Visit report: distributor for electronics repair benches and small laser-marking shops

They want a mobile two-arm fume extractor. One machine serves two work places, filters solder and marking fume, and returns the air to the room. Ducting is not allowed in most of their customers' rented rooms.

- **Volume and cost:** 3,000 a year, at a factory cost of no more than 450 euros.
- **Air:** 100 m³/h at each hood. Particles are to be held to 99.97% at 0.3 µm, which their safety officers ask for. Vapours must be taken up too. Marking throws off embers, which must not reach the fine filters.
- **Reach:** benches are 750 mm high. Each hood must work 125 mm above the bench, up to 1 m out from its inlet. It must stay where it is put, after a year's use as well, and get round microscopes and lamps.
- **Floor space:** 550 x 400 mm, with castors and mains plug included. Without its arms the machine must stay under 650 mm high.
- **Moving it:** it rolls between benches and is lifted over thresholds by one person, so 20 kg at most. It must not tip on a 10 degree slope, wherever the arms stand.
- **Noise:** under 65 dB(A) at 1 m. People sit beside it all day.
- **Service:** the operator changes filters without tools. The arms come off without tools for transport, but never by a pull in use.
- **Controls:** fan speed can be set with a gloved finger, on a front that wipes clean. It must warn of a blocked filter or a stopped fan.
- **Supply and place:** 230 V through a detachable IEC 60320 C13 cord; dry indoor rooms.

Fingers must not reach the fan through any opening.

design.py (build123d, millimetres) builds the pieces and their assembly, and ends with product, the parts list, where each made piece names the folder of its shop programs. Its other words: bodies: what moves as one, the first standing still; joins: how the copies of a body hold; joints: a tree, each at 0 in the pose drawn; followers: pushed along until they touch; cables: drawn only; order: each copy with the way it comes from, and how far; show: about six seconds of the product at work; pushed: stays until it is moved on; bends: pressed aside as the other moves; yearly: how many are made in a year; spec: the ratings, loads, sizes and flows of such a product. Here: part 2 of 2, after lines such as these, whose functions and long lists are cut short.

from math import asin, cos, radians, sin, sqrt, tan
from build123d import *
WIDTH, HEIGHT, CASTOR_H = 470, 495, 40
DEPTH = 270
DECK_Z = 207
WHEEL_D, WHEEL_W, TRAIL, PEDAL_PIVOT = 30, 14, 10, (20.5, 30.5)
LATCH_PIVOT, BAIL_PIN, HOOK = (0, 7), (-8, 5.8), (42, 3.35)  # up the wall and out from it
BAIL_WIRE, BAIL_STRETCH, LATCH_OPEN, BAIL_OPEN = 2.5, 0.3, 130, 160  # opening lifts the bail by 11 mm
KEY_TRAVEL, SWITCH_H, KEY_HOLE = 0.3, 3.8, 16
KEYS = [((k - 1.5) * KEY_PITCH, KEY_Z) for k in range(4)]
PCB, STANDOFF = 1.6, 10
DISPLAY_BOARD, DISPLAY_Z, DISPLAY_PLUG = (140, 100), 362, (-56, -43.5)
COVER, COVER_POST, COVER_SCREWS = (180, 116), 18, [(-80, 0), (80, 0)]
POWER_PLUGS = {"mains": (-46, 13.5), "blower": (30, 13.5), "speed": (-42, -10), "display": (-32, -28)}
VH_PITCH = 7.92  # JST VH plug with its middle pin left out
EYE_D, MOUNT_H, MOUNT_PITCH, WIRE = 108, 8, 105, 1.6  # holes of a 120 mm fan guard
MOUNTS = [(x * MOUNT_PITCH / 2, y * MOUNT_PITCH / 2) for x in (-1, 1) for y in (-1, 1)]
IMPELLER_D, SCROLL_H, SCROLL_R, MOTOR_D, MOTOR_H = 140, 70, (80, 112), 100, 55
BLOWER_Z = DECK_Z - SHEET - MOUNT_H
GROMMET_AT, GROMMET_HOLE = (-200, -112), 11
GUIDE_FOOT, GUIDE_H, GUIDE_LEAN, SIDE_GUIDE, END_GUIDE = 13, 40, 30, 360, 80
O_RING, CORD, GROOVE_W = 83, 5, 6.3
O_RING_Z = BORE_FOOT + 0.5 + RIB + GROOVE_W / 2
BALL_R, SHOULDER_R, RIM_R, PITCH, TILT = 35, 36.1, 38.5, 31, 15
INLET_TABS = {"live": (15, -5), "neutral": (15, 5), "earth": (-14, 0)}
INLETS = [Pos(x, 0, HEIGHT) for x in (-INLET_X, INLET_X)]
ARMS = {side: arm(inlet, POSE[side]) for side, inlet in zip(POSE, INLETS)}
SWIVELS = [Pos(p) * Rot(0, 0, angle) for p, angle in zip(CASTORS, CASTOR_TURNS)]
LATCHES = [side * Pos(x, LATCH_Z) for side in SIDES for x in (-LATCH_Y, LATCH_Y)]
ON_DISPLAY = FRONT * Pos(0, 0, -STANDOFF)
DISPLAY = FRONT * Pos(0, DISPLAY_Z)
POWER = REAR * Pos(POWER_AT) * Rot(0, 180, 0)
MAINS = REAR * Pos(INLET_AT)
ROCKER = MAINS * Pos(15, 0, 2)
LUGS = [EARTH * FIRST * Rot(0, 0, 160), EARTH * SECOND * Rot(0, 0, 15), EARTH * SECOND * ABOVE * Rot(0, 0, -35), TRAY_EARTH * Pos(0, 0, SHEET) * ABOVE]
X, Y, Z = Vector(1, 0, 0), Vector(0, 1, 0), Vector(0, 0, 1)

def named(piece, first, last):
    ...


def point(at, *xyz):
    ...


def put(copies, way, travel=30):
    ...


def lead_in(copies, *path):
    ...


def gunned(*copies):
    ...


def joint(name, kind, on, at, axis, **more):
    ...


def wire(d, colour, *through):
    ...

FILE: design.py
def plug(name, dy=0):
    """Where a wire leaves one of the power board's plugs."""
    return point(POWER, POWER_PLUGS[name][0], POWER_PLUGS[name][1] + dy, STANDOFF + PCB + 8)


def tab(name):
    return point(MAINS, *INLET_TABS[name], -30)

def lug(k, way=1):
    """Where a wire leaves an earth lug, or with way = -1 enters it."""
    return point(LUGS[k], 16, 0, 1.5), LUGS[k].x_axis.direction * way


def terminal(y):
    return -MOTOR_D / 2 - 12, y, BLOWER_Z - SCROLL_H - 15


def made(piece, material, finish, **more):
    return {piece: {"folder": piece.lower().replace(" ", "_").replace("-", "_"), "material": material, "finish": finish, **more}}


def bought(what, finish, material, **more):
    return {"bought": what, "finish": finish, "material": material, **more}


def thread(male, d, pitch, start, end):
    return {"male": male, "d": d, "pitch": pitch, "from": start, "to": end}


def tilt_and_lean(at, bend):
    """A joint's bend as two angles about axes across the arm."""
    axis, about = at.z_axis.direction, at.y_axis.direction
    across = axis.cross(min((X, Y, Z), key=lambda v: abs(v.dot(axis)))).normalized()
    return bend * about.dot(across), bend * about.dot(axis.cross(across))


def bent_to(side, bends):
    """Joint values that give an arm these bends, from the adapter outward."""
    return {f"{side} {k}.{way}": round(angle, 2) for k, ((at, bend), new) in enumerate(zip(ARMS[side], bends), 1)
            for way, angle in zip(("tilt", "lean"), tilt_and_lean(at, new - bend))}


BASE_SCREW, FLANGE_SCREW, SCREW_M3 = "Base screw, thread lock", "Flange screw, nylon patch lock", "Screw M3, nylon patch lock"
STRAIGHT = {side: bent_to(side, [0] * len(links)) for side, links in ARMS.items()}
UNLATCHED = {f"{part} {k}": angle for k in range(1, 5) for part, angle in (("latch", LATCH_OPEN), ("bail", BAIL_OPEN))}
bodies = {"cabinet": ["Shell-1"], "impeller": ["Impeller-1"], "rocker": ["Rocker-1"],
          "lid": ["Lid-1", *named("Clinch nut", 5, 12), *named(FLANGE_SCREW, 1, 8), *named("Keeper", 1, 4),
                  *named("Flange gasket", 1, 2), *named("Inlet flange", 1, 2)]}
joints = [
    joint("impeller", "hinge", "cabinet", (0, 0, BLOWER_Z - SCROLL_H), Z),
    joint("rocker", "hinge", "cabinet", ROCKER.position, -X, range=[0, 20], holds_by=["Rocker-1", "Mains inlet-1"]),
    joint("lid", "slide", "cabinet", (0, 0, HEIGHT), Z, range=[0, 60], comes_out=True, holds_by="hand",
          after=STRAIGHT["left"] | STRAIGHT["right"] | UNLATCHED),  # a coiled arm hangs over the latches, and is raised first
]
for k, at in enumerate(LATCHES, 1):
    bodies |= {f"latch {k}": [f"Latch lever-{k}"], f"bail {k}": [f"Latch bail-{k}"]}
    joints.append(joint(f"latch {k}", "hinge", "cabinet", point(at, 0, *LATCH_PIVOT), -at.x_axis.direction,
                        range=[0, LATCH_OPEN], holds_by=[f"Latch lever-{k}", f"Latch base-{k}"]))
    joints.append(joint(f"bail {k}", "hinge", f"latch {k}", point(at, 0, *BAIL_PIN), at.x_axis.direction, range=[0, BAIL_OPEN]))
for k, p in enumerate(KEYS, 1):
    bodies[f"key {k}"] = [f"Key-{k}"]
    joints.append(joint(f"key {k}", "slide", "cabinet", point(ON_DISPLAY, *p, SWITCH_H), Y, range=[0, KEY_TRAVEL]))
for k, at in enumerate(SWIVELS, 1):
    bodies |= {f"castor {k}": [f"Castor fork-{k}"], f"wheel {k}": [f"Castor wheel-{k}"]}
    joints.append(joint(f"castor {k}", "hinge", "cabinet", point(at, 0, 0, CASTOR_H - 6), Z))
    joints.append(joint(f"wheel {k}", "hinge", f"castor {k}", point(at, TRAIL, 0, WHEEL_D / 2), at.y_axis.direction))
for k, at in enumerate(SWIVELS[:2], 1):
    bodies[f"brake {k}"] = [f"Castor brake-{k}"]
    joints.append(joint(f"brake {k}", "hinge", f"castor {k}", point(at, PEDAL_PIVOT[0], 0, PEDAL_PIVOT[1]), at.y_axis.direction,
                        range=[0, 20], holds_by=[f"Castor brake-{k}", f"Castor fork-{k}"]))

arm_snaps, arm_steps = [], []
for n, (side, links) in enumerate(ARMS.items(), 1):
    count = len(links) - 1
    chain = [f"Arm adapter-{n}", *named("Arm segment", (n - 1) * count + 1, n * count), f"Hood adapter-{n}"]
    steps = [{"put": [chain[0]]}, put(f"O-ring-{n}", -Z, 60)]
    straight = STRAIGHT[side]  # any joint moves in any pose that leaves it room; its range is given for the straight arm
    bodies[f"{side} 0"] = [chain[0], f"O-ring-{n}"]
    joints.append(joint(f"{side} 0", "hinge", "lid", point(INLETS[n - 1], 0, 0, O_RING_Z), Z,
                        holds_by=[f"O-ring-{n}", f"Inlet flange-{n}"], after=straight))
    arm_snaps.append([chain[0], f"Inlet flange-{n}", "snap"])
    for k, (at, _) in enumerate(links, 1):
        name = f"{side} {k}"
        tilts = {way: [straight[f"{name}.{way}"] + end for end in (-TILT, TILT)] for way in ("tilt", "lean")}
        bodies[name] = [chain[k]]
        joints.append(joint(name, "ball", f"{side} {k - 1}", at.position, at.z_axis.direction,
                            range={**tilts, "turn": [-180, 180]}, holds_by=[chain[k], chain[k - 1]], after=straight))
        arm_snaps.append([chain[k], chain[k - 1], "snap"])
        steps.append(put(chain[k], at.z_axis.direction, 25))
    bodies[name].append(f"Hood-{n}")
    arm_snaps.append([f"Hood-{n}", chain[-1], "snap"])
    arm_steps += [{"group": f"{side} arm", "steps": [*steps, put(f"Hood-{n}", at.z_axis.direction, 15)]}, put(f"@{side} arm", Z, 70)]

CASE = ["Filter tray-1", *named("Filter side", 1, 2)]
GUIDES = named("Side guide", 1, 2) + named("End guide", 1, 2)
AT_WORK = [0] * 14 + [7] * 22 + [0] * 7  # bends that hold a hood over the bench
TEAL, BLACK = "#00a0ac paint", "black plastic"
CASTOR = "swivel castor 30 mm, 25 kg, M8 x 15 stem, front pair with brake"
BLOWER = "EC centrifugal blower 230 V 250 W, 200 m3/h, 2800 Pa, PWM input, tacho output, thermal cut-out"
INLET = "IEC 60320 C14 inlet module 250 V 10 A with rocker switch and 5 x 20 fuse T3.15A"
LATCH = "spring-loaded over-centre toggle latch, 11 mm draw, 200 N at 1.5 mm of spring travel"
KEY = "tactile switch 12 x 12, 2.5 N, with round crowned cap"
EXHAUST = (70, 25 - SCROLL_R[1], BLOWER_Z - SCROLL_H / 2)  # in the blower's outlet

product = {
    "name": "Mobile two-arm fume extractor",
    "yearly": 3000,
    "pieces": {
        **made("Shell", "steel DC01", TEAL),
        **made("Rear panel", "steel DC01", TEAL),
        **made("Fan deck", "steel DC01", TEAL),
        **made("Side guide", "steel DC01", TEAL),
        **made("End guide", "steel DC01", TEAL),
        **made("Base tray", "steel DC01", TEAL),
        **made("Castor rail", "mild steel S235", TEAL),
        **made("Lid", "steel DC01", "#0a2c3c paint"),
        **made("Display cover", "aluminium 5052-H32", "aluminium"),
        **made("Filter tray", "aluminium 5052-H32", "aluminium"),
        **made("Filter side", "aluminium 5052-H32", "aluminium"),
        **made("Spark screen", "stainless steel 304", "stainless steel"),
        **made("Pre-filter", "felt", "white felt"),
        **made("Top seal", "foam", "black foam"),
        **made("Bottom seal", "foam", "black foam"),
        **made("Blower seal", "foam", "black foam"),
        **made("Flange gasket", "foam", "black foam"),
        **made("Acoustic foam", "foam", "dark grey foam"),
        **made("Overlay", "PC", "#3c454f plastic"),
        **made("Face film", "PC", "clear", flexible=True),
        **made("Display board", "FR4", "green"),
        **made("Power board", "FR4", "green"),
        **made("Handle", "ABS", BLACK),
        **made("Inlet flange", "ABS", BLACK),
        **made("Arm adapter", "ABS", BLACK),
        **made("Arm segment", "PP", BLACK, flexible=True),
        **made("Hood adapter", "PP", BLACK, flexible=True),
        **made("Hood", "PP", BLACK),
        SCREW_M3: {"bought": "ISO7045 M3x6"},
        BASE_SCREW: {"bought": "ISO7045 M4x6"},
        FLANGE_SCREW: {"bought": "ISO7045 M4x10", "finish": "blackened steel"},  # 0.35 N m, or the ABS creeps
        "Clinch nut": {"bought": "CLINCH M4"},
        "Standoff": {"bought": f"STANDOFF M3x{STANDOFF}"},  # like the earth stud, the sort that clinches in 0.9 mm sheet
        "Cover standoff": {"bought": f"STANDOFF M3x{COVER_POST}"},
        "Earth stud": {"bought": "STUD M4x15"},
        "Tray stud": {"bought": "STUD M4x8"},
        "Earth nut": {"bought": "ISO4032 M4"},
        "Mount nut": {"bought": "ISO10511 M4"},
        "Castor nut": {"bought": "ISO7040 M8"},
        "Rivet": {"bought": "RIVET 3x2.4"},
        "O-ring": {"bought": f"ORING {O_RING}x{CORD}", "material": "rubber NBR"},
        "Toothed washer": bought("toothed lock washer DIN 6798 A 4.3", "zinc steel", "spring steel"),
        "Earth lug": bought("crimp ring terminal M4", "tin", "copper"),
        "Grommet": bought(f"cable grommet for a {GROMMET_HOLE} mm hole", "black rubber", "rubber"),
        "Castor stem": bought(CASTOR, "blackened steel", "steel", threads=[thread(True, 8, 1.25, (0, 0, CASTOR_H), (0, 0, CASTOR_H + 15))]),
        "Castor fork": bought(CASTOR, "blackened steel", "steel"),
        "Castor wheel": bought(CASTOR, BLACK, "PA6"),
        "Castor brake": bought(CASTOR, BLACK, "PA6"),
        "Latch base": bought(LATCH, "nickel", "steel"),
        "Latch lever": bought(LATCH, "nickel", "steel"),
        "Latch bail": bought(LATCH, "nickel", "spring steel", flexible=True),
        "Keeper": bought("weld-on hook for a toggle latch", "#0a2c3c paint", "mild steel S235"),
        "Blower": bought(BLOWER, "zinc steel", "steel", grams=1600, threads=[thread(False, 4, 0.7, (*p, 0), (*p, -6)) for p in MOUNTS]),
        "Impeller": bought(BLOWER, "aluminium", "aluminium", grams=200),
        "Rubber mount": bought("anti-vibration mount 15 x 8, steel studs M4 x 6 and M4 x 10", "black rubber", "rubber NR", grams=6,
                               threads=[thread(True, 4, 0.7, (0, 0, 0), (0, 0, -6)), thread(True, 4, 0.7, (0, 0, MOUNT_H), (0, 0, MOUNT_H + 10))]),

        "Intake guard": bought("wire fan guard 120 mm", "chrome", "steel"),
        "Carbon filter": bought("activated carbon filter bed in a fleece-lined frame, porous", "#202020 felt", "activated carbon", grams=1600),
        "HEPA filter": bought("H13 HEPA filter pleat pack, 99.97% at 0.3 um", "white felt", "glass fibre paper", grams=500),
        "Potting": bought("hot-melt potting resin", "white plastic", "EVA resin", grams=17),
        "Seam bead": bought("hot-melt potting resin", "white plastic", "EVA resin", grams=1.5),
        "Middle filter": bought("F7 pleated filter in a card frame with two pull tabs", "#e6e2d2 felt", "polyester fleece", grams=200),
        "Mains inlet": bought(INLET, BLACK, "PA6 V0", grams=30),
        "Rocker": bought(INLET, "red plastic", "PA6 V0"),
        "LCD": bought("graphic LCD module 192 x 64, SPI, 5 V, blue LED backlight, pin-mounted", "#1428b4 plastic", "glass", grams=35),
        "Alarm LED": bought("red LED 5 mm, 2 V 10 mA, on a spacer", "#a02028 plastic", "epoxy"),
        "Key switch": bought(KEY, BLACK, "PA6"),
        "Key": bought(KEY, "#28b5bc plastic", "ABS"),
    },
    "bodies": bodies,
    "joints": joints,

    "joins": [
        # spot welds
        ["Fan deck-1", "Shell-1", "weld"], ["Rear panel-1", "Shell-1", "weld"], ["Rear panel-1", "Fan deck-1", "weld"],
        *[[c, "Fan deck-1", "weld"] for c in GUIDES],
        *[[c, "Filter tray-1", "weld"] for c in named("Filter side", 1, 2)],
        *[[c, "Base tray-1", "weld"] for c in named("Castor rail", 1, 2)],
        *[[c, "Lid-1", "weld"] for c in named("Keeper", 1, 4)],
        *[[c, "Shell-1", "press"] for c in named("Clinch nut", 1, 4) + named("Standoff", 5, 8) + named("Cover standoff", 1, 2)],
        *[[c, "Rear panel-1", "press"] for c in ["Earth stud-1", *named("Standoff", 1, 4)]],
        ["Tray stud-1", "Base tray-1", "press"],
        *[[c, "Lid-1", "press"] for c in named("Clinch nut", 5, 12)],
        *[[c, "Shell-1", "snap"] for c in named("Handle", 1, 2)],
        ["Mains inlet-1", "Rear panel-1", "snap"], ["Grommet-1", "Fan deck-1", "snap"],
        *[[f"O-ring-{k}", f"Arm adapter-{k}", "snap"] for k in (1, 2)], *arm_snaps,  # the rings are stretched into their grooves
        *[[c, "Display board-1", "solder"] for c in ["LCD-1", "Alarm LED-1", *named("Key switch", 1, 4)]],
        # self-adhesive
        ["Overlay-1", "Shell-1", "glue"], ["Face film-1", "Overlay-1", "glue"],
        ["Acoustic foam-1", "Shell-1", "glue"], ["Bottom seal-1", "Fan deck-1", "glue"],
        ["Blower seal-1", "Blower-1", "glue"], *[["Top seal-1", c, "glue"] for c in CASE],
        # the main filter is potted, and is changed whole with its case
        *[[f"Potting-{k}", c, "glue"] for k, pack in ((1, "Carbon filter-1"), (2, "HEPA filter-1")) for c in (pack, *CASE)],
        *[[c, "Filter tray-1", "glue"] for c in named("Seam bead", 1, 4)],
        ["Middle filter-1", "HEPA filter-1", "rests"], ["Pre-filter-1", "Middle filter-1", "rests"], ["Spark screen-1", "Pre-filter-1", "rests"],
    ],
    # an opening lever lifts its bail along the skirt and out of the hook; then the bail is folded outward
    "followers": [{"joint": f"bail {k}", "between": [f"Latch bail-{k}", "Lid-1"], "pushed": True} for k in range(1, 5)],
    "bends": [[f"Latch bail-{k}", f"Keeper-{k}"] for k in range(1, 5)],
    "cables": [  # the mains cord is detachable
        wire(2.4, "brown", (tab("live"), -Y), (plug("mains", VH_PITCH / 2), Y)),
        wire(2.4, "blue", (tab("neutral"), -Y), (plug("mains", -VH_PITCH / 2), Y)),
        wire(2.4, "green", (tab("earth"), -Y), ((-160, 90, 177), X), lug(0, -1)),
        wire(2.4, "green", lug(1), ((-80, 105, 152), -Z), ((-90, 50, 102), -Y), (terminal(20), X)),
        wire(2.4, "green", lug(2), ((-75, 110, 117), -Z), ((0, 90, 57), X), ((30, 55, 54), -Y), lug(3, -1)),  # long enough to lower the tray
        wire(2.4, "brown", (plug("blower", VH_PITCH / 2), -Y), (terminal(0), X)),
        wire(2.4, "blue", (plug("blower", -VH_PITCH / 2), -Y), (terminal(10), X)),
        wire(4, "grey", (plug("speed"), -Y), (terminal(-15), X)),
        wire(4, "grey", (plug("display"), -Y), ((-180, -40, 110), -Y), ((*GROMMET_AT, DECK_Z - 20), Z), ((*GROMMET_AT, DECK_Z + GUIDE_H), Z),
             (point(DISPLAY, DISPLAY_PLUG[0], DISPLAY_PLUG[1] - 5, 2.5 - STANDOFF), Z)),
    ],
    "order": [  # cabinet, tray and lid are powder coated once they are welded, before the other parts go on
        {"put": ["Shell-1"]},
        put(named("Clinch nut", 1, 4), Z),
        put(named("Standoff", 5, 8) + named("Cover standoff", 1, 2), -Y),
        {"group": "deck", "steps": [{"put": ["Fan deck-1"]}, put(GUIDES, Z)]},
        put("@deck", Y, DEPTH),
        {"group": "rear", "steps": [{"put": ["Rear panel-1"]}, put(["Earth stud-1", *named("Standoff", 1, 4)], Y)]},
        put("@rear", Y),
        *[step for k, at in enumerate(LATCHES, 1) for step in (  # riveted with the lever open
            put([f"Latch {part}-{k}" for part in ("base", "lever", "bail")], at.z_axis.direction),
            put(named("Rivet", 2 * k - 1, 2 * k), -at.z_axis.direction))],
        put("Handle-1", -X), put("Handle-2", X),
        put(["Mains inlet-1", "Rocker-1"], Y, 40),
        put("Grommet-1", Z),
        lead_in("Power board-1", -Y * 30, -Z * DECK_Z),
        put(named(SCREW_M3, 1, 4), -Y),
        *[lead_in(c, -Y * 40, -Z * DECK_Z) for c in (
            "Toothed washer-1", "Earth lug-1", "Earth nut-1", "Earth lug-2", "Earth lug-3", "Toothed washer-2", "Earth nut-2")],
        lead_in("Acoustic foam-1", -X * 30, -Z * DECK_Z),
        {"group": "blower", "steps": [{"put": ["Blower-1", "Impeller-1"]}, put("Blower seal-1", Z), put(named("Rubber mount", 1, 4), Z)]},
        put("@blower", -Z, DECK_Z),
        put("Intake guard-1", Z, 300),
        put(named("Mount nut", 1, 4), Z),
        {"group": "display", "steps": [{"put": ["Display board-1"]}, put(["LCD-1", "Alarm LED-1"], -Y),
                                       *[put([f"Key switch-{k}", f"Key-{k}"], -Y) for k in range(1, 5)]]},
        lead_in("@display", Y * 40, Z * 200),
        put(named(SCREW_M3, 5, 8), Y),
        lead_in("Display cover-1", Y * 40, Z * 200),
        put(named(SCREW_M3, 9, 10), Y),
        put("Overlay-1", -Y), put("Face film-1", -Y),
        {"group": "base", "steps": [
            {"put": ["Base tray-1"]}, put("Tray stud-1", -Z), put(named("Castor rail", 1, 2), -Z),
            *[put(c, Z) for c in ("Toothed washer-3", "Earth lug-4", "Earth nut-3")],
            *[put([f"Castor {part}-{k}" for part in ("stem", "fork", "wheel", "brake")[:4 if k < 3 else 3]], -Z) for k in range(1, 5)],
            put(named("Castor nut", 1, 4), Z)]},
        put("@base", -Z, 40),
        put(named(BASE_SCREW, 1, 4), -Z),
        put("Bottom seal-1", Z, 300),
        {"group": "main filter", "steps": [{"put": ["Filter tray-1"]}, put("Filter side-1", -Y), put("Filter side-2", Y),
                                           gunned(*named("Seam bead", 1, 4)), put("Carbon filter-1", Z, 300), gunned("Potting-1"),
                                           put("HEPA filter-1", Z, 200), gunned("Potting-2"), put("Top seal-1", Z)]},
        put("@main filter", Z, 300),
        *[put(c, Z, 150) for c in ("Middle filter-1", "Pre-filter-1", "Spark screen-1")],
        {"group": "lid", "steps": [{"put": ["Lid-1"]}, put(named("Clinch nut", 5, 12), -Z),
                                   put(named("Keeper", 1, 2), -X), put(named("Keeper", 3, 4), X),
                                   put(named("Flange gasket", 1, 2), Z), put(named("Inlet flange", 1, 2), Z), put(named(FLANGE_SCREW, 1, 8), Z)]},
        put("@lid", Z, 40),  # the latches stand open for this and are shut after it
        *arm_steps,
    ],
    "show": [
        {"move": bent_to("left", [-bend for bend in AT_WORK]) | bent_to("right", AT_WORK), "seconds": 2.4},
        {"move": {"left 0": 50, "right 0": -50}, "seconds": 1},
        {"move": {"rocker": 20, "key 1": KEY_TRAVEL}, "seconds": 0.4},
        {"light": True, "move": {"key 1": 0}, "seconds": 0.4},
        {"move": {"impeller": 720}, "seconds": 1.8, "steady": True},
    ],
    "spec": {
        "volts": 230, "watts": 250, "grams": 19900,
        "flows": [{"of": "air", "bar": 0.028, "in": point(links[-1][0], 0, 0, 0), "out": EXHAUST, "bore": 55}
                  for links in ARMS.values()],
        "loads": [{"on": f"Handle-{k}", "newtons": 100, "way": Z} for k in (1, 2)],
    },
}
